We supply replacement driveline units for an all-wheel-drive car with a lengthwise engine.
We need a front differential that takes the propeller shaft's drive and shares it between the front wheels.

1. Volume: 20,000 a year. Factory cost: 260 euros at most, ready to ship.
2. Reduction 3.15 to 1, within 0.02, to match the rear axle. Both wheels get equal torque; the brakes handle traction.
3. Input: 300 N m lasting, forward and reverse, up to 6,000 rpm. Skidding wheels give 700 N m peaks, which must cause no slip or lasting damage.
4. Propeller shaft: square to the axle, 14 mm above it, its joint face 245 mm behind it. It has a 46 mm spigot, 3 mm high, and four bolts on a 76 mm circle, M10 on some cars and M8 on others.
5. The unit hangs on the engine's oil pan by four M12 bolts, entered from the wheel side. From the axle they lie 208.5 mm behind and 55 above; 131 behind and 68.5 below; 111 ahead and 85 below; 112 ahead and 51.5 above. The pan's pads are 61, 62.5, 85 and 73 mm from the propeller shaft's axis. A 45 mm pan bore around the axle, its mouth 100 mm from that axis, must be sealed.
6. Half shafts: ISO 4156 splines, 27 teeth, module 1, 30 degrees, kept by their own spring clips. The wheel-side shaft has a 50 mm sealing diameter; the long one seals in the pan.
7. Room: 255 mm high and 190 mm along the axle. Mass: 14 kg at most without oil.
8. Service from -40 to 130 °C in spray and grit. Tight at 0.3 bar with the openings plugged.
9. Delivered dry, with openings closed against dirt.
10. Our works and suppliers weld, stamp, mould, forge, machine, cut gears, heat treat, coat, extrude, and cast iron and light alloys. Pressure die castings are limited to 7 mm walls. We can't generate or lap bevel gears, or forge teeth to finished size.

---

## What 300 N m becomes inside

With 41 teeth on 13 the reduction is 3.154, so the ring gear carries 300 x 3.154 = 946 N m. At its mean tooth radius of 71.5 mm that is 13.2 kN. A skid peak of 700 N m gives 2,208 N m and 31 kN. Each half shaft gets half the torque. Reverse loads the other flanks and pushes the pinion the other way, so both its bearings must take thrust.

## A shaft that misses the axle by 14 mm

| Choice | Taken | Alternative | Why it loses |
|---|---|---|---|
| Right-angle drive | Hypoid pair, 14 mm offset | Bevel pair on crossing axes, plus spur gears to make up the offset | Equal spur gears at 14 mm centres have a 7 mm pitch radius: 300 N m gives 43 kN on the teeth |
| Pinion support | Two bearings behind the head | A third bearing at the toe | Only 8 mm lies between toe and differential case |
| Ring gear's place | Around the case | Beside the case | Its 24 mm height would make the unit 193 mm along the axle, over the 190 allowed |
| Housing | Two castings, split across the axle | One casting, open at the front | Two bearing caps must be bolted on and bored in line, which costs more |
| Planets | Two on one straight shaft | Four on a cross | Twice the planets, and a cross that can't be pushed in through the case wall |

The ring is 170 mm across. One of 200 mm would raise the height from 231 to 261 mm, past the limit.

We have no bevel generator, so the ring's curved gaps are milled to the path of a face cutter, and the pinion's flanks are calculated as their mate. The pinion's flanks fall away by 0.05 mm at toe and heel and by 0.025 mm at tip and root, to keep load off the edges. Backlash is 0.12 mm.

The pinion's weakest round section is its 23.4 mm neck: 16 x 300,000 / (π x 23.4³) = 119 MPa of shear, and 278 at 700 N m.

## Holding the ring gear

Sixteen M8 bolts of grade 12.9 pass through the lid and the case flange into the ring. At 40 N m each clamps with about 40 / (0.2 x 0.008) = 25 kN. With friction of 0.10 on a 62 mm radius they hold 2,480 N m, or 790 at the input; the ring's press fit on its pilot adds a little. Twelve would hold 590, short of the skid peak. Sixteen of grade 10.9, at 35 N m and 22 kN each, would hold only 690. The peak needs 22.3 kN from each of ours, so the scatter of tightening must be worked out before release. The bolts are blackened, because electroplating can make so hard a grade brittle.

## Sharing the torque

The brakes handle traction, so an open differential is enough, and the price decides for two planets. At a mesh radius of 26 mm each planet loads the cross shaft with 946 / 2 / 0.026 = 18.2 kN. Oil flats leave the shaft 15 mm of bearing width, so over the bore's 15.8 mm that is 77 MPa. Taking the forces as points, 10.5 kN from the case wall acts 19 mm from the mesh and bends the shaft to about 420 MPa. A 15 mm shaft would see 600. At 700 N m ours sees 980, and a carburised shaft of 16MnCr5 would yield near 600 in its core. A thicker one would thin the planets around their bores. So the shaft is 34CrNiMo6, induction hardened 3 mm deep but not around the lock pin's hole. The hard skin bears the 980; under it, 5.5 mm from the shaft's axis, 980 x 5.5 / 8.5 = 634 MPa is left for a core that yields near 900.

## Keeping bearings tight in hot aluminium

Iron castings would weigh 2.7 times as much for the same walls, so housing and cover are aluminium. From 20 to 130 °C a 75 mm aluminium seat outgrows a steel cup by 75 x 110 x 0.000011 = 0.09 mm. The case cups are therefore 0.10 mm tight and go into warm castings.

The case bearing seats are 120 mm apart, and the aluminium between them grows about 0.15 mm more than the iron case. Side shims chosen 0.2 mm thicker than their room give a cold preload of about 9 kN (estimate). The cups also open as their squeeze eases, so the preload is used up when everything is hot. That stays open: thicker side shims would load the bearings in every cold start, so tooth contact and bearing life must be worked out for both.

The pinion's tapered bearings have their small ends facing, which spreads their support. The nut crushes a spacer between them until the pinion turns with 2 N m.

## Oil for a pinion above the oil

The unit takes 0.55 litre, which stands about 19 mm below the axle, while the pinion's axis is 14 mm above it. The ring throws oil into a feed that leads to a gallery between the pinion bearings. A weir across both castings holds it there, and an 11 mm passage returns what the tail bearing pumps toward the seal.

The gallery is 74 mm across between shoulders of 55 and 50 mm, so no slide can be drawn out of it: it needs a sand core. The cover's 8.5 mm flange also exceeds our 7 mm limit for pressure dies. Both castings are therefore gravity die cast.

At 6,000 rpm the flange's 50 mm track runs at 15.7 m/s. With 130 °C oil this calls for fluororubber seals. Common grades are too stiff to seal at -40 °C, so seals and O-rings are of a low-temperature grade.

## Materials and processes

| Piece | Material | Process and what it asks |
|---|---|---|
| Housing, cover | A356, T6 | Gravity die cast, machined; 2 degrees of general draft, 1.2 mm of stock on main seats |
| Pinion, ring gear | 16MnCr5 | Forged, turned, milled, carburised, ground, superfinished, phosphated; cutter room at the tooth ends |
| Side and planet gears | 16MnCr5 | Forged with teeth, flanks finish-milled, carburised, ground; through bores |
| Cross shaft | 34CrNiMo6 | Turned from quenched and tempered bar, milled, induction hardened, ground, phosphated |
| Case, lid | Ductile iron | Sand cast, turned, drilled, ground; cheaper than forgings |
| Input flange | C45 | Forged, turned, broached, track hardened and ground, painted |
| Spacer | S235 | Turned from tube |
| Side washers and shims | Spring steel | Stamped in graded thicknesses |
| Planet washers, dust shield | DC01 | Pressed; washers hardened, shield zinc plated |
| Breather nipple | 11SMnPb30 | Turned, zinc plated |
| Three shipping plugs | LDPE | Injection moulded |

Bought: tapered bearings 31306, 322/28 B and two 32009; two 50 x 65 x 8 seals; O-rings, bolts, lock washers, dowels, the lock pin, pinion nut, pinion shim, oil plugs with sealing rings, and sealant. Using one seal size at input and wheel side saves a part number, until the wheel-side seal gets its dust lip.

## A tight spline, and an anvil through the filler

The flange is pressed on its spline. That force must not pass through bearings or castings, so the filler lies on the pinion's axis: a 14 mm anvil enters there and backs the pinion's toe.

1. Fit one side gear and both planets, with their washers, in the case and pin the cross shaft. Add the other side gear and its washer, then lid, ring gear and cones.
2. Press one case cup, with its shim, into the warm cover and the head cup into the warm housing.
3. Pass the pinion with shim and head cone into the tunnel from inside. Set the anvil; fit spacer, tail cup and cone, O-ring, seal and the flange with its dust shield.
4. Remove the anvil and tighten the nut to the turning torque.
5. Press the other case cup, with its shim, into the housing, lower in the differential and check backlash.
6. Fit dowels, sealant and cover, and tighten eleven M10 bolts.
7. Fit the wheel-side seal, oil plugs, nipple and spigot O-ring, test for leaks, and cap the openings.

## Check against the brief

Not in the model below yet: stronger castings, and a dust lip on the wheel-side seal. They hold up its release.

| Target | Verdict |
|---|---|
| 1. Cost | Not costed. Two planets, iron castings, catalogue bearings and one seal size serve it; prices at 20,000 a year must be set against the 260 euros |
| 2. Ratio, equal torque | Met: 3.154 for 3.15 ± 0.02; equal side gears |
| 3. 300 N m lasting | To be tested, both ways; neck 119 MPa, cross shaft about 420. Before that, tooth stress, also at 700 N m, and bearing life need working out, for hours and speeds to be asked of the buyer |
| 3. 700 N m peaks | Missed in spots. Local yielding is estimated at one housing corner and, in reverse, at two cover rib crests and the oil return's edge. More metal at the corner and crests, and a rounder return edge, must be worked out for 700 N m both ways. Bolt friction and cross shaft to be tested |
| 4. Propeller shaft | Met: face at 245 mm, 14 mm above the axle; 46 mm recess, 4 mm clear for the 3 mm spigot; four M10 and four M8 threads on 76 mm |
| 5. Oil pan | Met: four 13 mm holes at the places given, faces at 61, 62.5, 85 and 73 mm; O-ring 6 mm inside the pan's mouth, squeezed 20% |
| 6. Half shafts | Met: 27 teeth, module 1, 30 degrees; ramps for the clips; 50 mm seal |
| 7. Size | Met: 231 of 255 and 169 of 190 mm, caps included |
| 7. Mass | Not shown: estimated 13.98 kg with caps, only 0.02 under the limit, to be weighed. The rims of lid and case flange are 142 mm; at 146 they would add 65 g and make it 14.04. What the stronger castings add must be saved elsewhere |
| 8. Temperature, spray, grit | To be tested. A shield guards the input seal; the wheel-side seal has none and must get a dust lip. At 130 °C throughout, the case may float by an estimated 0.08 mm; the seals' low-temperature rubber has yet to be tried at -40 °C |
| 8. 0.3 bar | To be tested |
| 9. Shipping | Met: three plugs |

Other trade-offs: the filler is no level plug, and filling to its edge overfills the unit, so the oil must be measured in. The hypoid teeth are not lapped, so noise needs a test. A shock near 900 N m would start to yield the pinion's neck, and one near 1,000 the cross shaft's core; in reverse, that one would also leave a set in the castings.

design.py (build123d, millimetres) builds the pieces and their assembly, and ends with product, the parts list, where each made piece names the folder of its shop programs. Its other words: bodies: what moves as one, the first standing still; joins: how the copies of a body hold; joints: a tree, each at 0 in the pose drawn; couples: gears, screws, belts and cables; order: each copy with the way it comes from, and how far; show: about six seconds of the product at work; stands: false if it is held, hung or bolted down; mounted: what a wall, door or bench holds; part_of: the larger machine; in_place: wound, tied or threaded where it sits; yearly: how many are made in a year; spec: the ratings, loads, sizes and flows of such a product; turn: leaves its place by turning; tolerances: datums, sizes and fits that matter, by piece. Part 1 of 2:

FILE: design.py
"""Front axle final drive: a 13:41 hypoid pair and an open differential in two aluminium castings. It is shipped dry."""
from functools import cache
from math import acos, asin, atan2, cos, degrees, hypot, pi, radians, sin, sqrt, tan

from build123d import *


# Castings. The axle is their z axis, z = 0 the joint face, and the pinion lies along x. In the car -y is up and +x the rear.
# The shop's pressure dies take walls to 7 and their flanges are thicker, so they are poured into gravity dies
DEPTH, WALL, DRAFT, STOCK = 100, 5.5, 2, 1.2
OFFSET, DROP = 14, 45  # the pinion's axis, beside the axle and under the joint
PINION_AXIS = Plane((0, -OFFSET, -DROP), (0, 1, 0), (1, 0, 0))
BOLTS = [(-28, -102.5), (64.5, -83.5), (108, -66.5), (150.5, -49.5), (153.5, 17.5), (104.5, 63.5),
         (50.5, 94.5), (-39.5, 101), (-98, 39.5), (-103.5, -14), (-85.5, -59.5)]
BOLT_HOLE, BOLT_CLEAR, BOSS_R, BOSS_Z = [(10, 17.5), (8.5, 20.5)], 11, 10.3, -26  # M10, in steps of (diameter, depth)
DOWELS, DOWEL_HOLE, DOWEL_SLIP = [(-60, -83), (79, 78)], [(5.98, 7.5), (5.8, 8.5)], [(6.05, 7.5), (5.8, 8.5)]
MOUNTS = NEAR, RIGHT, FAR, LEFT = [(208.5, -55), (131, 68.5), (-111, 85), (-112, -51.5)]
MOUNT_D, MOUNT_R = 13, 12  # for the M12 bolts into the oil pan
MOUNT_TOPS, MOUNT_FEET = [16, 17.5, 40, 28], [-81, -31, -16, -14]
RIM = [(*BOLTS[0], 11.5), (-10, -112, -7), (0, 0, 105), (52, -99.5, -7), (*BOLTS[1], 11.5), (83, -88.5, -6), (*BOLTS[2], 11.5),
       (126, -78, -8), (*NEAR, 14), (*BOLTS[4], 11.5), (155, 42, -10), (*RIGHT, 14), (111, 86, -10), (*BOLTS[6], 12.5), (10, 166, -60),
       (*BOLTS[7], 11.5), (-80, 117.5, -20), (*FAR, 14), (-118.5, 15, -14), (*BOLTS[9], 11.5), (*LEFT, 14), (-93, -91, -20)]
ROOM_R = 96
PLUG_THREAD, PLUG_SEAT_D, PLUG_DEEP = 16, 22, 17  # for plugs DIN 908 M16 x 1.5

# Cover
FLANGE_T, SEAT_Z, PAD_Z, DOME_Z, HUB_Z = 8.5, 8, 13, 21.5, 42.5
SPIGOT_D, SPIGOT_BORE, SPIGOT_Z, COLLAR_Z = 45, 34, 66, 53
SPIGOT_R = SPIGOT_D / 2 - 0.025
O_RING_Z, GROOVE_D, GROOVE_W = 61, 41, 3.5  # for an O-ring 41 x 2.5 in the oil pan's bore of 45
DRAIN = 94, 19, 103  # angle, height and radius of a port's face
SHORT_RIBS, BROAD_RIB, LONG_RIB = (-35, 26, 55), 205, ((41, -10, 38.5), (141, -21.5, 11.5))  # angles, and a crest from end to end
FORK = (61, 6), (86, 2.5)  # radius and half width of the hollow that splits the broad rib in two
FIELD = [(0, 0, 103), (92, -44, 30), (138, -27, 18), (137, 20, 18)]
GUSSETS = [((202, -52, 15), (147, -24.5, 11)), ((206, -62, 15), (166, -64, 7)), ((209, -48, 15), (190, -21, 7)),
           ((127, 62, 16.5), (110, 41, 11)), ((136, 63, 16.5), (140, 38, 7)),
           ((-113, 77, 36), (-105, 46, 6)), ((-104, 91, 38), (-68, 95, 8)), ((-109, -58, 26), (-86, -69, 6))]
STAYS = [((-102, 83.5, 36), (-50, 72, 12)), ((-105.5, 77.5, 38.5), (-66, 51, 14))]
PADS = [[(-84, -80), (-50, -106), (-35, -80), (-65, -60)], [(67, 102), (98, 84), (88, 58), (55, 78)],
        [(-54, 112), (-80, 100), (-66, 78), (-44, 86)], [(167, -9), (181, -21), (193, -6), (179, 6)]]

# Housing
LIP_T, BEAD, NOSE_X, NOSE_R, WEB_Z = 7, 1, 222, 42.5, -25
TUNNEL = [(0, -14, -40, 24), (45, -16, -45, 40), (90, -17, -46, 47), (150, -17.5, -45, 47.5), (NEAR[0], -22, -44, 42)]  # x, y, z, radius
NOTCH = [(82, -90, 5), (103, -88, 5), (94, -74.5, 3), (79, -79, 3)]
VENT, VENT_D, VENT_SEAT_D, VENT_DEEP = (-89, -42, 100), 14, 20, 22
# The filler lies on the pinion's axis: an anvil passes through it and backs the pinion's toe while tail cone and flange are pressed on.
FILL = 180, -DROP, 103, OFFSET  # the oil is measured in, 0.55 litre, and stands 26 under its edge
# The pinion lies above the oil. What the ring gear throws runs down the feed into a gallery between the pinion's bearings, and a weir
# across both castings holds it there, over the rollers of both. The return from the seal's room lies high, so that a pool stays in the tail cup.
FEED, WEIR = [(88, -50, 9), (122, -42, 7)], [(110, 3, 3.5), (110, 60, 3.5)]
GALLERY_R, GALLERY_END, LAND_R = 37, 197, 30.5  # the tail cup passes freely through the land behind the seal
RETURN_R, RETURN_OUT, RETURN_ANGLE = 5.5, 29, 66

# Bearings to ISO 355 (bore, outside, overall width, cone, cup, contact angle) and seals to DIN 3760
HEAD_BEARING = 30, 72, 20.75, 19, 14, 29  # 31306
TAIL_BEARING = 28, 58, 20.25, 19, 16, 20.5  # 322/28 B
CASE_BEARING = 45, 75, 20, 20, 15.5, 15  # 32009
SEAL, CAGE_R, CAGE_ROOM = (50, 65, 8), 33.5, 3  # a case bearing's cage has its room inside the shim and the shoulder
SEAL_DEEP = SEAL[2] + 0.5
# Shims are chosen at assembly, for depth of mesh and backlash. The two side shims are 0.2 thicker than their room: that gives about 9 kN of preload when cold
PINION_SHIM, SIDE_SHIM = (30.1, 42, 1.5), (2 * CAGE_R, 74.8, 1)
PRESS, TIGHT, CUP_TIGHT = 0.02, 0.045, 0.05  # interference on a radius: in steel, in aluminium or sheet, and for the large cups at 130 C
HEAD_CUP_R, TAIL_CUP_R, CASE_CUP_R = HEAD_BEARING[1] / 2 - CUP_TIGHT, TAIL_BEARING[1] / 2 - TIGHT, CASE_BEARING[1] / 2 - CUP_TIGHT
HEAD_R, JOURNAL_R = HEAD_BEARING[0] / 2 + 0.015, CASE_BEARING[0] / 2 + PRESS
TAIL_R = TAIL_BEARING[0] / 2 + 0.005  # a light fit: the cone is pressed on, and the nut draws it the last of the way
HEAD_BACK, TAIL_BACK, BULKHEAD_X, HEAD_SHOULDER_R, TAIL_SHOULDER_R = 85, 182, 89, 27.5, 25  # shoulders to DIN 5418
HEAD_CONE = HEAD_BACK + PINION_SHIM[2]
HEAD_SEAT, TAIL_SEAT = HEAD_CONE + HEAD_BEARING[2], TAIL_BACK - TAIL_BEARING[2]
TAIL_MOUTH = TAIL_SEAT + TAIL_BEARING[4] + 1
CENTRE_Z, UPPER_CONE, LOWER_CONE = -25, 38, -40  # the differential's centre, and its shoulders from there
UPPER_SEAT = CENTRE_Z + UPPER_CONE + CASE_BEARING[2] + SIDE_SHIM[2]
LOWER_SEAT = CENTRE_Z + LOWER_CONE - CASE_BEARING[2] - SIDE_SHIM[2]

# Hypoid pair: the ring's gaps are those of a face cutter, and the pinion is their mate
# The shop has no gear generator or lapping machine: the teeth are fine milled, hardened, superfinished and phosphated
RING_TEETH, PINION_TEETH, BACKLASH = 41, 13, 0.12
CROWN, TIP_RELIEF = 0.05, 0.025  # the pinion's flanks fall away by so much at toe and heel, and at tip and root
MEAN_R, MEAN_Z, MEAN_ANGLE, CONE, SPIRAL = 71.5, 25.8, -10, 18.5, 30
CUTTER_R, GAP_W, ROOT_R, ROOT_DEEP, PRESSURE = 45, 5.5, 1.5, 3.6, {1: 22, -1: 18}
RING_R, RING_BORE, RING_T, RING_WEB = 85, 104, 24, 17
RING_BOLT_R, RING_BOLTS, RING_HOLE = 62, 16, [(8, 10), (6.8, 12)]  # the holes leave a tough core under the teeth's roots
RING = [(RING_BORE / 2, -1), (RING_BORE / 2 + 1, 0), (RING_R - 1, 0), (RING_R, -1), (RING_R, -11), (83.5, -16.7), (60, -RING_T),
        (57.5, -RING_WEB), (RING_BORE / 2, -RING_WEB)]
TOE, HEEL, HEAD_END, SHANK_END, NECK_X, SPLINE_X, THREAD_X, NUT_X, TIP_X = 58, 82, 104.5, 159, 186.5, 196.5, 224.5, 228, 241
NECK_FILLET, NUT_H = 1.5, 11
TOE_R, HEEL_R, HEAD_BACK_R, SHANK_R, NECK_R, SPLINE_R, THREAD_R, CENTRE_HOLE = 25.5, 33.4, 30, 14.85, 11.7, 13.7, 10, 3
PINION_SPLINE = 26, 25  # teeth of module 1, and a pressure angle that the hob has
SPLINE_TIGHT = 0.02  # the flange's spaces are narrower than the pinion's teeth, and it is pressed on
AXLE_SPLINE, CLIP_R = (27, 30), 15  # to ISO 4156, for half shafts with a spring clip
SPACER_X = HEAD_CONE + HEAD_BEARING[3]
SPACER_L = TAIL_BACK - TAIL_BEARING[3] - SPACER_X
SPACER = [(15, 0), (17, 0), (17, 35), (18.5, 40), (18.5, 45), (17, 50), (17, SPACER_L),
          (15, SPACER_L), (15, 49.5), (16.6, 44.5), (16.6, 40.5), (15, 35.5)]  # between the cones, as collapsed by the nut

# Input flange, to suit a four-bolt propeller shaft with M10 or M8 bolts
FLANGE_X, FLANGE_BACK, FLANGE_D, FLANGE_PCD, FLANGE_BORE, PILOT_D, STEP_D, STEP_X = 245, 230, 93, 76, 24.4, 46, 58, 223.5
HUB_BORE = 2 * TAIL_R - 0.03  # a tight land centres the hub on the tail cone's seat
GLAND_D, GLAND_W, TRACK_X = 31.2, 2.7, 210  # an O-ring 28 x 2 keeps the oil from the spline
FLANGE_HOLES = [(10, 1.5, 70), (8, 1.25, 25)]  # thread, pitch, and the angle of the first of four
FLANGE_HUB = [(20, TAIL_BACK), (20, TRACK_X - 12), (SEAL[0] / 2, TRACK_X), (SEAL[0] / 2, STEP_X, 0.5), (STEP_D / 2 - 1, STEP_X), (STEP_D / 2, STEP_X + 1),
              (STEP_D / 2, FLANGE_BACK, 0.5), (44.5, FLANGE_BACK), (44.5, 234.5), (FLANGE_D / 2 - 0.5, 234.5), (FLANGE_D / 2, 235)]
FLANGE_RIM = [(FLANGE_D / 2, FLANGE_X - 0.8), (FLANGE_D / 2 - 0.8, FLANGE_X)]
FLANGE_RECESS = [(PILOT_D / 2 + 0.5, FLANGE_X), (PILOT_D / 2, FLANGE_X - 0.5), (PILOT_D / 2, 239), (22, 238), (22, NUT_X, 0.5)]
FLANGE_GLAND = [(GLAND_D / 2 + 0.4, TAIL_BACK), (GLAND_D / 2, TAIL_BACK + 0.7), (GLAND_D / 2, TAIL_BACK + GLAND_W), (HUB_BORE / 2, TAIL_BACK + GLAND_W),
                (HUB_BORE / 2, NECK_X + 1), (FLANGE_BORE / 2, NECK_X + 1)]
SHIELD_D, SHIELD_HOLE, SHIELD_T = 87, 52, 0.8
NIPPLE_BORE, NIPPLE_L = 11, 17
NIPPLE_IN, ORIFICE = 14, 3  # a floor with a small hole keeps the spray out of the hose
NIPPLE = [(ORIFICE / 2, -NIPPLE_IN), (6.5, -NIPPLE_IN), (VENT_D / 2 + PRESS, 1 - NIPPLE_IN), (VENT_D / 2 + PRESS, 0), (8.5, 0), (8.5, 5),
          (8, 5.5), (8, 9), (9, 9.5), (9, 11.5), (7.5, NIPPLE_L), (NIPPLE_BORE / 2, NIPPLE_L),
          (NIPPLE_BORE / 2, -10.5), (ORIFICE / 2, -12)]
CAP_WALL = 1.3
JOINT_Z = DEPTH + CAP_WALL

# Differential, about its centre
# The shop's forge can't coin teeth to size, so their flanks are milled
SIDE_TEETH, PLANET_TEETH, BEVEL_PRESSURE, BEVEL_PLAY, FACE_W = 14, 10, 25, 0.3, 14
SPHERE_R, THRUST_Z, WASHER_T, GEAR_PLAY, HUB_D, HUB_END, SHAFT_D, MOUTH_D, AXLE_R = 40, 30, 1, 0.1, 36, 39, 17, 68, 15
BACK_R, BACK_Z, HUB_R = SPHERE_R - WASHER_T - GEAR_PLAY, THRUST_Z - WASHER_T - GEAR_PLAY, HUB_D / 2 - 0.04
CASE_R, CASE_T, WINDOW_D, RING_BOLT_CLEAR, PIN_X, PIN_D, PIN_L, SHAFT_L = 71, 5, 25, 8.5, 44.5, 5, 40, 99
PUNCH_D, PUNCH_DEEP, FLATS, FLAT_L = 4.2, 60, 15, 77  # the lock pin is driven out from behind; flats on the cross shaft oil the planets
PLANET_TOE, PLANET_TIP, PLANET_LOW, CUP_D = 21.5, 42, 32.3, 37  # the cones of the tip and of the flank's low end are in degrees
SIDE_TOE, SIDE_TIP, SIDE_LOW, SIDE_BORE = 16, 59, 49, 26.1  # ISO 4156 asks for a bore of 26.08 at least
LEAD_R, LEAD_L = 17, 3.5  # a lead-in of 30 degrees in each hub, for the half shaft's clip
PLANET_END, SIDE_WASHER = sqrt(BACK_R ** 2 - 11 ** 2), (HUB_D + 0.5, 50, WASHER_T)  # thrust washers are graded, to set the gears' play
CASE_END, LID_END, REGISTER_Z, PILOT_R, REGISTER_R = LOWER_CONE - 19.5, UPPER_CONE + 19.5, 24, RING_BORE / 2 + PRESS, MOUTH_D / 2 + PRESS
CASE = [(MOUTH_D / 2, THRUST_Z - 0.5), (MOUTH_D / 2 + 0.5, THRUST_Z), (CASE_R, THRUST_Z), (CASE_R, THRUST_Z - CASE_T),
        (PILOT_R, THRUST_Z - CASE_T), (PILOT_R, 17), (50.5, 15), (49.8, -21, 18), (28, LOWER_CONE + 1), (28, LOWER_CONE),
        (JOURNAL_R, LOWER_CONE), (JOURNAL_R, CASE_END + 1), (JOURNAL_R - 1, CASE_END), (LEAD_R, CASE_END), (AXLE_R, CASE_END + LEAD_L),
        (AXLE_R, -HUB_END - 1), (HUB_D / 2, -HUB_END - 1), (HUB_D / 2, -THRUST_Z), (25, -THRUST_Z), (MOUTH_D / 2, 0)]
LID = [(HUB_D / 2, THRUST_Z), (29, THRUST_Z), (29, 27), (31.5, REGISTER_Z), (REGISTER_R - 0.5, REGISTER_Z), (REGISTER_R, REGISTER_Z + 0.5),
       (REGISTER_R, THRUST_Z), (CASE_R, THRUST_Z), (CASE_R, THRUST_Z + CASE_T), (52, THRUST_Z + CASE_T), (28, UPPER_CONE - 1),
       (28, UPPER_CONE), (JOURNAL_R, UPPER_CONE), (JOURNAL_R, LID_END - 1), (JOURNAL_R - 1, LID_END), (LEAD_R, LID_END),
       (AXLE_R, LID_END - LEAD_L), (AXLE_R, HUB_END + 1), (HUB_D / 2, HUB_END + 1)]
SHAFT_R = SHAFT_D / 2 - 0.025
CROSS_SHAFT = [(0, -SHAFT_L / 2), (SHAFT_R - 1, -SHAFT_L / 2), (SHAFT_R, 1 - SHAFT_L / 2), (SHAFT_R, SHAFT_L / 2 - 1), (SHAFT_R - 1, SHAFT_L / 2), (0, SHAFT_L / 2)]


def polar(r, angle):
    return r * cos(radians(angle)), r * sin(radians(angle))


def radial(angle, z, r=0, beside=0):
    """A plane at radius r whose z axis points away from the axle, or from a line beside it."""
    across = Vector(polar(1, angle + 90))
    return Plane(Vector(*polar(r, angle), z) + across * beside, across, (*polar(1, angle), 0))


def round_corners(sketch, points):
    for x, y, radius in (p for p in points if len(p) == 3):
        fillet(sketch.vertices().sort_by_distance((x, y, 0))[0], radius)


def outline(points, plane=Plane.XY):
    """A polygon; a third number rounds that corner."""
    area = sum(a[0] * b[1] - a[1] * b[0] for a, b in zip(points, [*points[1:], points[0]]))
    with BuildSketch(plane) as sketch:
        Polygon(*[p[:2] for p in points[::1 if area > 0 else -1]], align=None)
        round_corners(sketch, points)
    return sketch.sketch


def belt(circles, z=0, grow=0):
    """The outline that runs anticlockwise round circles (x, y, radius); a negative radius is a hollow."""
    spans = []
    for (x, y, r), (u, v, s) in zip(circles, circles[1:] + circles[:1]):
        normal = Vector(polar(1, degrees(atan2(v - y, u - x) - acos((r - s) / hypot(u - x, v - y)))))
        spans.append((Vector(x, y) + normal * (r + grow), Vector(u, v) + normal * (s + grow)))
    with BuildSketch(Plane.XY.offset(z)) as sketch:
        with BuildLine():
            for (a, b), (c, _) in zip(spans, spans[1:] + spans[:1]):
                TangentArc(b, c, tangent=Line(a, b) % 1)
        make_face()
    return sketch.sketch


def arch(plane, r, deep, lean=DRAFT):
    """A round top of radius r about the plane's origin, on leaning flanks that end deep below it."""
    x, y = polar(r, lean)
    foot = x + (deep + y) * tan(radians(lean))
    with BuildSketch(plane) as sketch:
        with BuildLine():
            Polyline((-x, y), (-foot, -deep), (foot, -deep), (x, y))
            ThreePointArc((x, y), (0, r), (-x, y))
        make_face()
    return sketch.sketch


def trough(x, y, z, r, top):
    """A U-shaped section across the pinion's axis."""
    return arch(Plane((x, y, z), (0, -1, 0), (1, 0, 0)), r, top - z)


def turned(points, at=Plane.XY, mode=Mode.ADD):
    """Revolves (radius, height) points about the plane's z axis."""
    revolve(outline(points, Plane(at.origin, at.x_dir, -at.y_dir)), Axis(at.origin, at.z_dir), mode=mode)


def drafted(sketch, height, angle=DRAFT, mode=Mode.ADD, edge=0):
    """Extrudes a level sketch up or down, narrowing; edge rounds its far end."""
    solid = extrude(sketch, abs(height), taper=angle, mode=Mode.PRIVATE).solid()
    if edge:
        solid = solid.fillet(edge, solid.faces().sort_by(Axis.Z)[-1].edges())
    add(solid if height > 0 else solid.mirror(Plane(sketch.face())), mode=mode)


def post(at, r, end, root, edge=0, lean=1, mode=Mode.ADD):
    """An upright drafted boss or pin, of radius r at its free end."""
    corner = (r, end, edge) if edge else (r, end)
    turned([(0, root), (r + abs(end - root) * tan(radians(lean)), root), corner, (0, end)], Plane((*at, 0)), mode)


def rib(a, b, width, deep=22, lean=6):
    """A round-topped rib whose crest runs from a to b."""
    run = Vector(b) - Vector(a)
    plane = Plane(Vector(a) - (0, 0, width / 2), (-run.Y, run.X, 0), (run.X, run.Y, 0))
    extrude(arch(plane, width / 2, deep, lean), run.length, dir=run.normalized())


def blend(part, radius, low=-200, high=200):
    """Fillets the edges where the last feature meets the body, between two heights."""
    fillet([e for e in part.edges(Select.NEW) if low < e.center().Z < high], radius)


def relief(r, z):
    """An undercut for grinding, like DIN 509 E, where a seat of radius r rises from a shoulder at z."""
    return [(r - 0.6, z, 0.6), (r - 0.6, z + 1.2), (r, z + 2.6)]


def drilled(at, steps):
    """A stepped hole of (diameter, depth) into the plane's face, ending in a drill's point."""
    points = [(0, 0)]
    for d, depth in steps:
        points += [(d / 2, points[-1][1]), (d / 2, -depth)]
    turned([*points, (0, -depth - d / 2 * tan(radians(20)))], at, Mode.SUBTRACT)


def port(place, seat_d, d, depth):
    """A spot face, and a hole from it into the oil room."""
    drilled(radial(*place).offset(10), [(seat_d, 10), (d, 10 + depth)])


def cover_dome():
    """The dome with its hub and ribs; it falls away into a field over the pinion."""
    with BuildPart() as dome:
        turned([(0, -30), (170, -30), (170, 12.5), (120, 13.5, 120), (90, DOME_Z - 0.5, 50), (52, DOME_Z + 0.5, 8), (45, HUB_Z - 2, 9), (24.2, HUB_Z, 4),
                (SPIGOT_D / 2 + STOCK, SPIGOT_Z + STOCK), (0, SPIGOT_Z + STOCK)])
        for angle in SHORT_RIBS:
            rib((*polar(42, angle), 38.5), (*polar(86, angle), 19.5), 4.5, 16)
            blend(dome, 2.5)
        rib(*LONG_RIB, 6, 20)
        blend(dome, 2.5)
        turned([(0, 0), (12, 0), (14, 52, 7), (0, 52)], Plane((*polar(32, DRAIN[0]), 11), z_dir=(*polar(1, DRAIN[0]), 0.16)))
        blend(dome, 2.5)
        with BuildPart(mode=Mode.INTERSECT):
            drafted(belt(FIELD, 7), 22, 34)
            post((0, 0), 86, 70, 25)
        blend(dome, 5, low=FLANGE_T)
    return dome.part

def cover_flange():
    """The flange with its pads, its four mounting bosses and their gussets."""
    with BuildPart() as flange:
        with Locations((40, 0, -40)):
            Box(500, 400, 40 + FLANGE_T, align=(Align.CENTER, Align.CENTER, Align.MIN))
        for at, top in zip(MOUNTS, MOUNT_TOPS):
            post(at, MOUNT_R, top + STOCK, 0)
        for crest in GUSSETS:
            rib(*crest, 5, 32, 3)
            blend(flange, 1.5)
        for at in MOUNTS:
            turned([(0, 0), (17, 0), (17, FLANGE_T - 0.6), (MOUNT_R + 0.7, FLANGE_T + 0.3, 3), (MOUNT_R - 0.5, PAD_Z), (0, PAD_Z)], Plane((*at, 0)))
        for crest in STAYS:
            rib(*crest, 4.5, 32, 2)
        for corners in PADS:
            drafted(outline([(*p, 3.5) for p in corners], Plane.XY.offset(FLANGE_T - 1)), PAD_Z - FLANGE_T + 1, 15, edge=1.2)
        drafted(belt(RIM, -STOCK), 45, mode=Mode.INTERSECT)
    return flange.part

@cache
def cover_outside():
    with BuildPart() as cover:
        add(cover_dome())
        angle, z, face = DRAIN
        with BuildPart():
            extrude(arch(radial(angle, z, face - 24), 14.5, z - 1, 8), 28)
            split(bisect_by=radial(angle, z, face + STOCK).rotated((DRAFT, 0, 0)), keep=Keep.BOTTOM)
        rib((*polar(42, 92), 38.5), (*polar(84, 101), 27), 4, 12)
        loft([outline([(-foot, 8 - top), (foot, 8 - top), (half, 0, 3), (-half, 0, 3)], radial(BROAD_RIB, top, r))
              for r, top, half, foot in ((30, 33.5, 10.5, 21), (116, 26.5, 4.5, 6.5))])
        drafted(belt([(*polar(r, BROAD_RIB), size) for r, size in FORK], 33), -6.5, 12, Mode.SUBTRACT, 0.8)
        add(cover_flange())
        for at in BOLTS:
            post(at, 12, SEAT_Z, 30, 0.8, 12, Mode.SUBTRACT)
    return cover.part


@cache
def cover_room():
    """What the core half of the die forms"""
    seat, bore = CASE_CUP_R - STOCK, SPIGOT_BORE / 2 - STOCK
    with BuildPart() as room:
        # The dome is thinnest over the ring bolts' heads, and thickens toward rim and hub, where it bends most.
        turned([(0, -2), (ROOM_R, -2), (95.6, 5.5, 4), (89, 13.5, 6), (72, DOME_Z - 4.5, 8), (53, DOME_Z - 4.5, 3), (48, 14, 4), (seat, 14, 1.5),
                (seat - 0.4, UPPER_SEAT - STOCK, 0.8), (CAGE_R, UPPER_SEAT - STOCK), (CAGE_R - 0.2, UPPER_SEAT + CAGE_ROOM, 1.5),
                (bore, UPPER_SEAT + CAGE_ROOM), (bore - 0.8, SPIGOT_Z + STOCK), (0, SPIGOT_Z + STOCK)])
        # The pinion's gallery overflows into the sump through this pocket, over the end of the weir.
        drafted(belt([(78, -62, 9), (131, -36, 10), (131, 22, 10), (60, 45, 25)], -2), 10, 15, edge=3)
        drafted(belt(WEIR, 9, 0.5), -12, 3, Mode.SUBTRACT)
        drafted(belt([(*polar(94, BROAD_RIB), 6), (*polar(105, BROAD_RIB), 4)], -2), 14, 4, edge=2)
        for at in BOLTS:
            post(at, 14.5, -2, 24, lean=8, mode=Mode.SUBTRACT)
        angle, z, face = DRAIN
        loft([arch(radial(angle, height, r), size, height + 2, 5) for r, height, size in ((48, 12.5, 8), (face - 11, z - 0.5, 9))])
        for at, top in zip(MOUNTS, MOUNT_TOPS):
            post(at, 4.2, top + STOCK, -2, lean=1.5)
    return room.part


def make_cover():
    r, groove = SPIGOT_R, GROOVE_D / 2
    with BuildPart() as cover:
        add(cover_outside())
        add(cover_room(), mode=Mode.SUBTRACT)
        split(bisect_by=Plane.XY)
        turned([(0, 0), (CASE_CUP_R, 0), (CASE_CUP_R, UPPER_SEAT), (SPIGOT_BORE / 2, UPPER_SEAT), (SPIGOT_BORE / 2, SPIGOT_Z),
                (r - 1.5, SPIGOT_Z), (r, SPIGOT_Z - 1.5), (r, O_RING_Z + GROOVE_W / 2), (groove, O_RING_Z + GROOVE_W / 2), (groove, O_RING_Z - GROOVE_W / 2),
                (r, O_RING_Z - GROOVE_W / 2), (r, COLLAR_Z), (30, COLLAR_Z), (30, 70), (0, 70)], mode=Mode.SUBTRACT)
        for at, top in zip(MOUNTS, MOUNT_TOPS):
            turned([(0, 0), (MOUNT_D / 2, 0), (MOUNT_D / 2, top - 0.5), (MOUNT_D / 2 + 0.5, top), (13, top), (13, top + 2), (0, top + 2)], Plane((*at, 0)), Mode.SUBTRACT)
        with Locations(*BOLTS):
            Cylinder(BOLT_CLEAR / 2, 20, mode=Mode.SUBTRACT)
        for at in DOWELS:
            drilled(Plane((*at, 0), z_dir=(0, 0, -1)), DOWEL_SLIP)
        port(DRAIN, PLUG_SEAT_D, PLUG_THREAD, PLUG_DEEP)
    return cover.part


def tunnel():
    """The pinion tunnel and its round nose."""
    with BuildPart() as body:
        loft([trough(*row, -BEAD) for row in TUNNEL])
        split(bisect_by=Plane((188, -15, 0), z_dir=(0.8, 0.6, -0.035)), keep=Keep.BOTTOM)
        turned([(0, 140), (NOSE_R + 1, 140), (NOSE_R, NOSE_X + STOCK), (0, NOSE_X + STOCK)], PINION_AXIS)
    return body.part


@cache
def housing_outside():
    """Bowl, tunnel, bosses, lip and web."""
    with BuildPart() as housing:
        turned([(0, -BEAD), (102.5, -BEAD), (101, -44, 14), (48, -74, 12), (44, -DEPTH - STOCK, 3), (0, -DEPTH - STOCK)])
        for at in (BOLTS[k] for k in (0, 1, 6, 7, 8, 9, 10)):
            post(at, BOSS_R, BOSS_Z, -BEAD, 5)
            blend(housing, 3, high=-2)
        post((9, -90), 9.5, -58, -20, 5)
        blend(housing, 2, high=-2)
        add(tunnel())
        blend(housing, 4, high=-2)
        post((44, -44), 26, -82, -20, 22)
        blend(housing, 2, high=-2)
        post((80, -48), 26, -85, -BEAD, 22)
        blend(housing, 1.5, high=-2)
        post(BOLTS[2], BOSS_R, BOSS_Z, -BEAD, 6)
        drafted(belt([(80, 0, 20), (*BOLTS[4], 10), (155, 42, -11.5), (*RIGHT, 11.5), (111, 86, -12), (*BOLTS[6], 9)], -BEAD), -29, edge=2)
        for at, foot in zip(MOUNTS, MOUNT_FEET):
            post(at, MOUNT_R, foot, -2)
        drafted(belt([(*FAR, 3.5), (-74, 62, 3.5)], -BEAD), -13)
        drafted(belt(RIM, -BEAD), BEAD - LIP_T)
        drafted(belt(RIM, -BEAD), BEAD + STOCK, 40)
        with BuildPart():  # draft under the lip, for the slide
            extrude(outline([(130, -3), (NOSE_X, -3), (NOSE_X, -LIP_T - 0.1), (130, -LIP_T - 2.5)], Plane.XZ.offset(-NEAR[1])), NEAR[1] - RIGHT[1])
            drafted(belt(RIM, -BEAD, -0.1), -10, mode=Mode.INTERSECT)
        post(DOWELS[0], 5.5, -14, -2, 3)
        drafted(belt([(68, -86, 8), (108, -68, 9), (70, -60, 9)], -BEAD), -12)
        with BuildPart():
            extrude(outline([(125, WEB_Z + 1), (215, WEB_Z - 0.5), (215, WEB_Z - 3.5), (125, WEB_Z - 5)], Plane.XZ), -90)
            extrude(outline([(130, 10), (214, 15), (138, 78), (130, 70)]), -40, mode=Mode.INTERSECT)
        blend(housing, 4, WEB_Z - 1.5, -10)
        for face, r, high, long, stock in ((radial(*FILL), 15, DROP - LIP_T / 2, 40, STOCK), (radial(*VENT), 9.5, 20, 14, 0.3)):
            with BuildPart():
                extrude(arch(Plane(face.offset(-long).origin, -face.x_dir, face.z_dir), r, high), long + 4)
                split(bisect_by=Plane(face.offset(stock).origin, z_dir=face.z_dir - (0, 0, tan(radians(DRAFT)))), keep=Keep.BOTTOM)
    return housing.part


def well(plan, top=2, wall=WALL):
    """A pocket whose floor follows the tunnel."""
    with BuildPart() as pocket:
        loft([trough(x, y, z, r - wall, 3) for x, y, z, r in TUNNEL])
        drafted(belt(plan, top), -95, mode=Mode.INTERSECT)
        blend(pocket, 3, high=-30)
    return pocket.part


@cache
def housing_room():
    """What the sand core forms"""
    seat, tail, head = CASE_CUP_R - STOCK, TAIL_CUP_R - STOCK, HEAD_CUP_R - STOCK
    with BuildPart() as room:
        turned([(0, 2), (ROOM_R, 2), (94.6, -41, 9), (seat, -73, 2), (seat, LOWER_SEAT + STOCK), (CAGE_R, LOWER_SEAT + STOCK),
                (CAGE_R, LOWER_SEAT - CAGE_ROOM, 1.5), (30, LOWER_SEAT - CAGE_ROOM), (30, -DEPTH - 2), (0, -DEPTH - 2)])
        add(well([(48, -62, 8), (86, -62, 8), (86, 26, 8), (48, 26, 8)]))
        post((75, -47), 18, -77, 2, 16)
        post((48, -42), 17, -73, 2, 16)
        # The gallery between the pinion's bearings, its feed, and a tray that the weir parts between gallery and sump.
        add(well([(122, -50, 7), (134, -46, 7), (137, 16, 7), (122, 24, 7)]))
        add(well([(130, -60, 7), (147, -60, 7), (147, -25, 7), (130, -25, 7)], -LIP_T, WALL + 1))
        drafted(belt(FEED, 2), -14, edge=5)
        drafted(belt([(70, 29.5, 8), (132, 28.5, 7), (128, 42, 7), (60, 68, 10)], 2), -26, edge=3)
        drafted(belt(WEIR, -26, 0.5), 29, mode=Mode.SUBTRACT)
        drafted(belt(NOTCH, 2), -2 - LIP_T, 4)
        turned([(0, BULKHEAD_X), (head, BULKHEAD_X), (head, HEAD_SEAT - STOCK), (HEAD_SHOULDER_R, HEAD_SEAT - STOCK), (HEAD_SHOULDER_R, 130), (GALLERY_R, 130),
                (GALLERY_R, TAIL_SEAT - 6, 3), (TAIL_SHOULDER_R, TAIL_SEAT - 6), (TAIL_SHOULDER_R, TAIL_SEAT + STOCK), (tail, TAIL_SEAT + STOCK), (tail, TAIL_MOUTH),
                (GALLERY_R, TAIL_MOUTH, 3), (GALLERY_R, GALLERY_END, 3), (LAND_R, GALLERY_END), (LAND_R, NOSE_X + 2), (0, NOSE_X + 2)], PINION_AXIS)
        # What the tail bearing pumps toward the seal runs back beside its cup.
        with Locations(PINION_AXIS * Pos(*polar(RETURN_OUT, RETURN_ANGLE), TAIL_SEAT + 6)):
            Cylinder(RETURN_R, 34)
        turned([(0, -40), (9.5, -40), (9.5, -11, 1), (0, -11)], radial(*FILL))  # the way from the filler through the bowl's floor
        turned([(0, -NIPPLE_IN), (10, -NIPPLE_IN, 1.5), (11, 0), (0, 0)], radial(*VENT), Mode.SUBTRACT)
        for at in BOLTS:
            post(at, 9.5, BOSS_Z - 1, 3, 5, mode=Mode.SUBTRACT)
        drafted(belt([(*BOLTS[3], 8), (BOLTS[3][0], -63, 8)], 3), BOSS_Z - 2, mode=Mode.SUBTRACT, edge=4)  # ties that boss to the wall
    return room.part


def make_housing():
    seal, tail, head = SEAL[1] / 2, TAIL_CUP_R, HEAD_CUP_R
    with BuildPart() as housing:
        add(housing_outside())
        add(housing_room(), mode=Mode.SUBTRACT)
        split(bisect_by=Plane.XY, keep=Keep.BOTTOM)
        split(bisect_by=Plane.XY.offset(-DEPTH))
        turned([(0, -66), (CASE_CUP_R, -66), (CASE_CUP_R, LOWER_SEAT), (0, LOWER_SEAT)], mode=Mode.SUBTRACT)
        turned([(0, SEAL_DEEP - DEPTH), (seal, SEAL_DEEP - DEPTH), (seal, 1 - DEPTH), (seal + 1, -DEPTH), (0, -DEPTH)], mode=Mode.SUBTRACT)
        turned([(0, BULKHEAD_X), (head, BULKHEAD_X), (head, HEAD_SEAT), (20, HEAD_SEAT), (20, TAIL_SEAT), (tail, TAIL_SEAT),
                (tail, TAIL_MOUTH - 1), (tail + 1, TAIL_MOUTH), (tail + 1, NOSE_X - SEAL_DEEP), (seal, NOSE_X - SEAL_DEEP), (seal, NOSE_X - 1), (seal + 1, NOSE_X),
                (NOSE_R + 1, NOSE_X), (NOSE_R + 1, 225), (0, 225)], PINION_AXIS, Mode.SUBTRACT)
        for at in BOLTS:
            drilled(Plane((*at, 0)), BOLT_HOLE)
        for at in DOWELS:
            drilled(Plane((*at, 0)), DOWEL_HOLE)
        with Locations(*MOUNTS):
            Cylinder(MOUNT_D / 2, 2 * DEPTH, mode=Mode.SUBTRACT)
        port(FILL, PLUG_SEAT_D, PLUG_THREAD, PLUG_DEEP)
        port(VENT, VENT_SEAT_D, VENT_D, VENT_DEEP)
    return housing.part


def make_sealant():
    """The bead that is squeezed out into the housing's chamfer; the film between the joint faces is left out"""
    with BuildPart() as bead:
        extrude(belt(RIM, -BEAD, 0.2), BEAD)
        drafted(belt(RIM, -BEAD), BEAD + STOCK, 40, Mode.SUBTRACT)
    return bead.part


@cache
def cutter_plane():
    """The face cutter's place in the gap at the mean point, seen from the crossing of the axes; its z axis points into the ring."""
    mean = Vector(*polar(MEAN_R, MEAN_ANGLE), MEAN_Z)
    outward = Vector(*polar(cos(radians(CONE)), MEAN_ANGLE), sin(radians(CONE)))
    across = Vector(polar(1, MEAN_ANGLE + 90))
    spoke = outward * sin(radians(SPIRAL)) + across * cos(radians(SPIRAL))
    return Plane(mean - spoke * CUTTER_R, spoke, outward.cross(across))


def blade(side, deep, width=GAP_W):
    """The radius of the cutter's outer (1) or inner (-1) edge, deep under the pitch cone."""
    return CUTTER_R + side * (width / 2 - deep * tan(radians(PRESSURE[side])))


def make_ring_gear():
    cutter = cutter_plane()
    with BuildSketch(Plane(cutter.origin, cutter.x_dir, -cutter.y_dir)) as section:
        with BuildLine():
            flanks = Polyline((blade(1, ROOT_DEEP), ROOT_DEEP), (blade(1, -3), -3), (blade(-1, -3), -3), (blade(-1, ROOT_DEEP), ROOT_DEEP))
            TangentArc(flanks @ 1, flanks @ 0, tangent=flanks % 1)
        make_face()
    axis = Axis(cutter.origin, cutter.z_dir)
    with BuildPart() as gap:
        revolve(section.sketch.rotate(axis, -30), axis, 58)
    with BuildPart() as ring:
        turned(RING)
        with Locations((0, 0, -DROP)), PolarLocations(0, RING_TEETH):
            add(gap.part, mode=Mode.SUBTRACT)
        for place in PolarLocations(RING_BOLT_R, RING_BOLTS):
            drilled(Plane(place), RING_HOLE)
    return ring.part


def meshed(side, deep, sweep, ease):
    """Where a point of the ring's flank touches the pinion, in the pinion's coordinates; ease thins the pinion's tooth there."""
    ratio, cutter = RING_TEETH / PINION_TEETH, cutter_plane()
    point = cutter.from_local_coords((*polar(blade(side, deep, GAP_W - BACKLASH - 2 * ease), sweep), deep))
    normal = cutter.from_local_coords((*polar(1, sweep), side * tan(radians(PRESSURE[side])))) - cutter.origin
    moment = point.cross(normal)
    lead, swing = atan2(moment.Y, moment.X), acos(-(moment.Z / ratio + OFFSET * normal.Z) / hypot(moment.X, moment.Y))
    turn = degrees(min(((way * swing - lead + pi) % (2 * pi) - pi for way in (1, -1)), key=abs))
    x, y, z = point.rotate(Axis.Z, turn)
    return Vector(y + OFFSET, z, x).rotate(Axis.Z, ratio * turn)


def pinion_flank(side, z):
    """A flank of the pinion's first gap in the section at z, from its root to beyond its tip."""
    points, along = [], (z - TOE) / (HEEL - TOE)
    root, tip = -1.05 - 0.6 * along, 3.2 + along
    for k in range(6):
        deep, sweep = root + (tip - root) * k / 5, 0
        ease = CROWN * (2 * along - 1) ** 2 + TIP_RELIEF * (k / 2.25 - 1) ** 2
        while abs(miss := (point := meshed(side, deep, sweep, ease)).Z - z) > 1e-8:
            sweep += miss / 0.6
        points.append(Vector(point.X, point.Y).rotate(Axis.Z, 360 / PINION_TEETH * (side > 0)))
    return points


@cache
def pinion_gap():
    with BuildPart() as gap:
        for z in range(TOE - 1, HEAD_BACK + 6, 4):
            a, b = pinion_flank(-1, z), pinion_flank(1, z)
            outward = (a[0] + b[0]).normalized()
            dip = outward * (0.9 + 0.9 * sin(radians(3 * (z - TOE)))) * -1
            with BuildSketch(Plane.XY.offset(z)):
                with BuildLine():
                    add(Edge.make_spline(a[::-1], parameters=[*range(6)]))
                    Bezier(a[0], a[0] + (b[0] - a[0]) * 0.15 + dip, b[0] + (a[0] - b[0]) * 0.15 + dip, b[0])
                    add(Edge.make_spline(b, parameters=[*range(6)]))
                    Polyline(b[-1], (a[-1] + b[-1]) / 2 + outward * 3, a[-1])
                make_face()
        loft()
    return gap.part


def spline(teeth, pressure, inner, outer, play):
    """The outline of an involute spline; play widens its teeth."""
    def half(r):
        angle = acos(min(1, teeth / 2 * cos(radians(pressure)) / r))
        return degrees((pi / 2 + play) / teeth + tan(radians(pressure)) - tan(angle) + angle) - pressure
    radii = [inner, teeth / 2, outer]
    return [polar(r, 360 * k / teeth + way * half(r)) for k in range(teeth) for way in (-1, 1) for r in radii[::-way]]


FLANGE_SPLINE = spline(*PINION_SPLINE, FLANGE_BORE / 2 - 0.1, SPLINE_R + 0.2, -SPLINE_TIGHT)
SIDE_SPLINE = spline(*AXLE_SPLINE, SIDE_BORE / 2 - 0.1, 14.4, 0.03)


def make_pinion():
    with BuildPart() as pinion:
        turned([(0, TOE), (TOE_R, TOE), (HEEL_R, HEEL), (HEAD_BACK_R, HEAD_BACK), *relief(HEAD_R, HEAD_BACK), (HEAD_R, HEAD_END),
                (SHANK_R, HEAD_END + 1), (SHANK_R, SHANK_END), *relief(TAIL_R, SHANK_END), (TAIL_R, NECK_X - 0.5), (TAIL_R - 0.5, NECK_X),
                (NECK_R, NECK_X, NECK_FILLET), (NECK_R, SPLINE_X + NECK_FILLET, NECK_FILLET), (SPLINE_R, SPLINE_X + NECK_FILLET),
                (SPLINE_R, THREAD_X - 1.5), (THREAD_R, THREAD_X), (THREAD_R, TIP_X - 1), (THREAD_R - 1, TIP_X), (CENTRE_HOLE, TIP_X), (0, TIP_X - CENTRE_HOLE)])
        with PolarLocations(0, PINION_TEETH):
            add(pinion_gap(), mode=Mode.SUBTRACT)
        with BuildSketch(Plane.XY.offset(SPLINE_X)):
            Circle(SPLINE_R + 1)
            add(outline(spline(*PINION_SPLINE, PINION_SPLINE[0] / 2 - 1.25, SPLINE_R + 0.1, 0)), mode=Mode.SUBTRACT)
        extrude(amount=THREAD_X - SPLINE_X, mode=Mode.SUBTRACT)
    return pinion.part

def bevel_gap(teeth, mates, low, stock):
    """A gap of a straight bevel gear with spherical involute flanks and a fully round root, its apex at the origin."""
    pitch = atan2(teeth, mates)
    base = asin(sin(pitch) * cos(radians(BEVEL_PRESSURE)))
    involute = lambda cone: acos(cos(cone) / cos(base)) / sin(base) - acos(tan(base) / tan(cone))
    half = lambda cone: pi / 2 / teeth + (BEVEL_PLAY / 4 - stock) / BACK_R / sin(pitch) + involute(cone) - involute(pitch)
    low = radians(low) - 2 * stock / BACK_R  # stock lies on the flanks; the root is forged to its full depth
    cones = [low + (pitch + radians(9) - low) * (k / 5) ** 1.5 for k in range(6)]
    with BuildPart() as gap:
        for z in (9, 37):
            flank = [Vector(polar(z * tan(cone), degrees(half(cone)))) for cone in cones]
            with BuildSketch(Plane.XY.offset(z)):
                with BuildLine():
                    left, right = Spline(flank), Spline([(p.X, -p.Y) for p in flank])
                    Line(left @ 1, right @ 1)
                    TangentArc(left @ 0, right @ 0, tangent=-(left % 0))
                make_face()
        loft(ruled=True)
    return gap.part


def bevel_blank(bore, toe, tip, back):
    """Bore, toe face, tip cone at the angle tip, and spherical back as far as the points of back."""
    with BuildSketch(Plane.XZ) as section:
        with BuildLine():
            heel = polar(hypot(*back[0]), 90 - tip)
            RadiusArc(heel, back[0], -hypot(*back[0]))
            Polyline(*(p[:2] for p in back), (bore / 2, toe), (toe * tan(radians(tip - 10)), toe), polar(BACK_R - FACE_W, 90 - tip), heel)
        make_face()
        round_corners(section, back)
    return section.sketch


def on_back(z, r=BACK_R):
    """The point of the gears' spherical back at a height."""
    return sqrt(r ** 2 - z ** 2), z


def planet_gaps(stock=0):
    return PolarLocations(0, PLANET_TEETH, 180 / PLANET_TEETH) * bevel_gap(PLANET_TEETH, SIDE_TEETH, PLANET_LOW, stock)

def side_gaps(stock=0):
    return PolarLocations(0, SIDE_TEETH) * bevel_gap(SIDE_TEETH, PLANET_TEETH, SIDE_LOW, stock)


def make_planet_gear():
    with BuildPart() as gear:
        revolve(bevel_blank(SHAFT_D, PLANET_TOE, PLANET_TIP, [on_back(PLANET_END), (SHAFT_D / 2, PLANET_END)]), Axis.Z)
        add(planet_gaps(), mode=Mode.SUBTRACT)
    return gear.part


def make_side_gear():
    back = [on_back(BACK_Z), *relief(HUB_R, BACK_Z), (HUB_R, HUB_END - 1), (HUB_R - 1, HUB_END), (SIDE_BORE / 2, HUB_END)]
    with BuildPart() as gear:
        revolve(bevel_blank(SIDE_BORE, SIDE_TOE, SIDE_TIP, back), Axis.Z)
        add(side_gaps(), mode=Mode.SUBTRACT)
        extrude(outline(SIDE_SPLINE), 50, mode=Mode.SUBTRACT)
        # A ramp of 30 degrees closes the half shaft's clip, which then opens behind one of 45.
        turned([(0, HUB_END), (CLIP_R, HUB_END), (0, HUB_END - CLIP_R / tan(radians(30)))], mode=Mode.SUBTRACT)
        turned([(0, SIDE_TOE), (CLIP_R, SIDE_TOE), (0, SIDE_TOE + CLIP_R)], mode=Mode.SUBTRACT)
    return gear.part


def make_planet_washer():
    with BuildPart() as washer:
        Sphere(SPHERE_R)
        Sphere(SPHERE_R - WASHER_T, mode=Mode.SUBTRACT)
        turned([(SHAFT_D / 2 + 0.25, 0), (CUP_D / 2, 0), (CUP_D / 2, 50), (SHAFT_D / 2 + 0.25, 50)], mode=Mode.INTERSECT)
    return washer.part


def make_side_washer():
    return make_washer(*SIDE_WASHER)


def make_side_shim():
    return make_washer(*SIDE_SHIM)


def case_holes():
    with PolarLocations(RING_BOLT_R, RING_BOLTS):
        Cylinder(RING_BOLT_CLEAR / 2, 100, mode=Mode.SUBTRACT)


def make_case():
    with BuildPart() as case:
        turned(CASE)
        with BuildPart(mode=Mode.SUBTRACT):
            Sphere(SPHERE_R)
            split(bisect_by=Plane.XY.offset(-THRUST_Z))
        Cylinder(WINDOW_D / 2, 120, rotation=(90, 0, 0), mode=Mode.SUBTRACT)
        Cylinder(SHAFT_D / 2, 120, rotation=(0, 90, 0), mode=Mode.SUBTRACT)
        drilled(Plane((PIN_X, 0, THRUST_Z)), [(PIN_D, PIN_L + 1), (PUNCH_D, PUNCH_DEEP)])
        case_holes()
    return case.part


def make_case_lid():
    with BuildPart() as lid:
        turned(LID)
        case_holes()
    return lid.part


def make_cross_shaft():
    with BuildPart() as shaft:
        turned(CROSS_SHAFT)
        with Locations((0, 0, PIN_X)):
            Cylinder(PIN_D / 2, 20, rotation=(0, 90, 0), mode=Mode.SUBTRACT)
        with BuildSketch(Plane.XZ), GridLocations(FLATS + 4, 0, 2, 1):
            RectangleRounded(4, FLAT_L, 1)
        extrude(amount=SHAFT_D, both=True, mode=Mode.SUBTRACT)
    return shaft.part


def make_spacer():
    return make_turned(SPACER)


def make_flange():
    with BuildPart() as flange:
        turned([*FLANGE_HUB, *FLANGE_RIM, *FLANGE_RECESS, (FLANGE_BORE / 2, NUT_X), *FLANGE_GLAND[::-1]])
        extrude(outline(FLANGE_SPLINE, Plane.XY.offset(TAIL_BACK)), NUT_X - TAIL_BACK, mode=Mode.SUBTRACT)
        for d, _, start in FLANGE_HOLES:
            with Locations((0, 0, FLANGE_X)), PolarLocations(FLANGE_PCD / 2, 4, start):
                CounterSinkHole(d / 2, d / 2 + 0.5, FLANGE_X - FLANGE_BACK, 90)
    return flange.part


def shield_section():
    """The shield's inner and outer faces, from its hole to its rim."""
    t, seat, rim, edge = SHIELD_T, STEP_D / 2 - TIGHT, SHIELD_D / 2, STEP_X + 1
    near = [(SHIELD_HOLE / 2, STEP_X - t), (seat + t, STEP_X - t, 2.5 * t), (seat + t, FLANGE_BACK - t, t), (rim - t, FLANGE_BACK - t, 2 * t), (rim - t, edge)]
    far = [(SHIELD_HOLE / 2, STEP_X), (seat, STEP_X, 1.5 * t), (seat, FLANGE_BACK, 2 * t), (rim, FLANGE_BACK, 3 * t), (rim, edge)]
    return near, far


def make_turned(points):
    with BuildPart() as piece:
        turned(points)
    return piece.part


def make_dust_shield():
    near, far = shield_section()
    return make_turned(near + far[::-1])


def make_nipple():
    return make_turned(NIPPLE)


def plug_section(bore, rim, deep, wall):
    """A shipping plug, whose taper wedges in the mouth of its bore until it is pulled out at the car."""
    r = bore / 2 + 0.2
    foot = r - deep * tan(radians(1.5))
    return [(0, -deep), (foot, -deep, wall + 0.3), (r, 0), (rim / 2, 0), (rim / 2, wall), (r - wall, wall), (foot - wall, wall - deep, 0.3), (0, wall - deep)]


SPIGOT_PLUG, NIPPLE_PLUG = plug_section(SPIGOT_BORE, 38, 20, CAP_WALL), plug_section(NIPPLE_BORE, 15.5, 9, 1)
SEAL_PLUG = plug_section(SEAL[0], 72, 10, CAP_WALL)  # in the wheel side's seal


def make_spigot_plug():
    return make_turned(SPIGOT_PLUG)


def make_nipple_plug():
    return make_turned(NIPPLE_PLUG)


def make_seal_plug():
    return make_turned(SEAL_PLUG)


# Bought parts, at their sizes as fitted
def make_bolt(d, length, flats, head):
    corner = flats / sqrt(3)
    with BuildPart() as bolt:
        extrude(outline([polar(corner, 60 * k) for k in range(6)]), head)
        turned([(0, 0), (flats / 2, 0), (corner + 0.1, 0.1 * d), (corner + 0.1, head - 0.1 * d), (flats / 2, head), (0, head)], mode=Mode.INTERSECT)
        turned([(0, 0), (d / 2, 0), (d / 2, 0.6 - length), (d / 2 - 0.6, -length), (0, -length)])
    return bolt.part


def make_washer(bore, outside, thick):
    return make_turned([(bore / 2, 0), (outside / 2, 0), (outside / 2, thick), (bore / 2, thick)])


def make_lock_washer():
    with BuildPart() as washer:
        turned([(5.1, 0), (11, 0), (11, 1.5), (8.5, 2), (5.1, 2)])
        with Locations((0, 0, 3.6)), PolarLocations(9.8, 36):
            Cylinder(2, 4, rotation=(0, 101, 0), mode=Mode.SUBTRACT)
    return washer.part


def make_pin(d, length):
    return make_turned([(0, 0), (0.4 * d, 0), (d / 2, 0.1 * d), (d / 2, length - 0.1 * d), (0.4 * d, length), (0, length)])


def make_nut():
    with BuildPart() as nut:
        extrude(outline([polar(30 / sqrt(3), 60 * k) for k in range(6)]), NUT_H)
        Cylinder(19, 2, align=(Align.CENTER, Align.CENTER, Align.MIN))
        turned([(THREAD_R, 0), (20, 0), (20, 6), (14, 8.5), (13.5, NUT_H), (THREAD_R, NUT_H)], mode=Mode.INTERSECT)
    return nut.part


def make_cup(bore, outside, width, cone, cup, angle):
    mouth = outside / 2 - 1.5
    return make_turned([(mouth, width - cup), (outside / 2, width - cup), (outside / 2, width - 1), (outside / 2 - 1, width), (mouth - cup * tan(radians(angle)), width)])


def make_cone(bore, outside, width, cone, cup, angle):
    """The inner ring, its back on z = 0; rollers and cage are one solid with it"""
    race = lambda z: (outside / 2 - 1.53 - (z - width + cup) * tan(radians(angle)), z)
    return make_turned([(bore / 2 + 1, 0), (bore / 2 + 6, 0), (bore / 2 + 6, 2), race(width - cup), race(cone - 2), (bore / 2 + 4, cone - 2),
                        (bore / 2 + 4, cone), (bore / 2, cone), (bore / 2, 1)])


def make_seal():
    """A lip seal, its oil side on z = 0."""
    lip, rim, width = SEAL[0] / 2, SEAL[1] / 2, SEAL[2]
    return make_turned([(lip + 0.5, width), (rim, width), (rim, 0), (rim - 2, 0), (rim - 2, 6), (lip + 3, 6), (lip + 3, 1), (lip + 1, 1), (lip - 0.2, 2.5),
                        (lip - 0.2, 3), (lip + 1, 6)])


def make_oil_plug():
    with BuildPart() as plug:
        turned([(0, 3), (10.5, 3), (10.5, 0), (PLUG_THREAD / 2, 0), (PLUG_THREAD / 2, -12), (0, -12)])
        extrude(outline([polar(8 / sqrt(3), 60 * k) for k in range(6)], Plane.XY.offset(3)), -7.5, mode=Mode.SUBTRACT)
    return plug.part


def make_o_ring(bore, cord):
    with BuildPart() as ring:
        Torus((bore + cord) / 2, cord / 2)
    return ring.part


if __name__ == "__main__":
    top, over = Pos(0, 0, JOINT_Z), Rot(180, 0, 0)
    shaft, centre, vent = top * PINION_AXIS.location, top * Pos(0, 0, CENTRE_Z), top * radial(*VENT).location
    hub = top * Pos(0, 0, -DEPTH) * over
    sides, planets = [centre, centre * over], [centre * Rot(0, 90, 0), centre * Rot(0, -90, 0)]
    cones = [centre * Pos(0, 0, UPPER_CONE), centre * Pos(0, 0, LOWER_CONE) * over]
    head, tail = shaft * Pos(0, 0, HEAD_CONE), shaft * Pos(0, 0, TAIL_BACK) * over
    ports = [top * radial(*place).location for place in (DRAIN, FILL)]
    cover_bolt, lock_washer, ring_bolt = make_bolt(10, 25, 16, 6.4), make_lock_washer(), make_bolt(8, 18, 13, 5.3)
    side_gear, planet_gear = make_side_gear(), make_planet_gear()
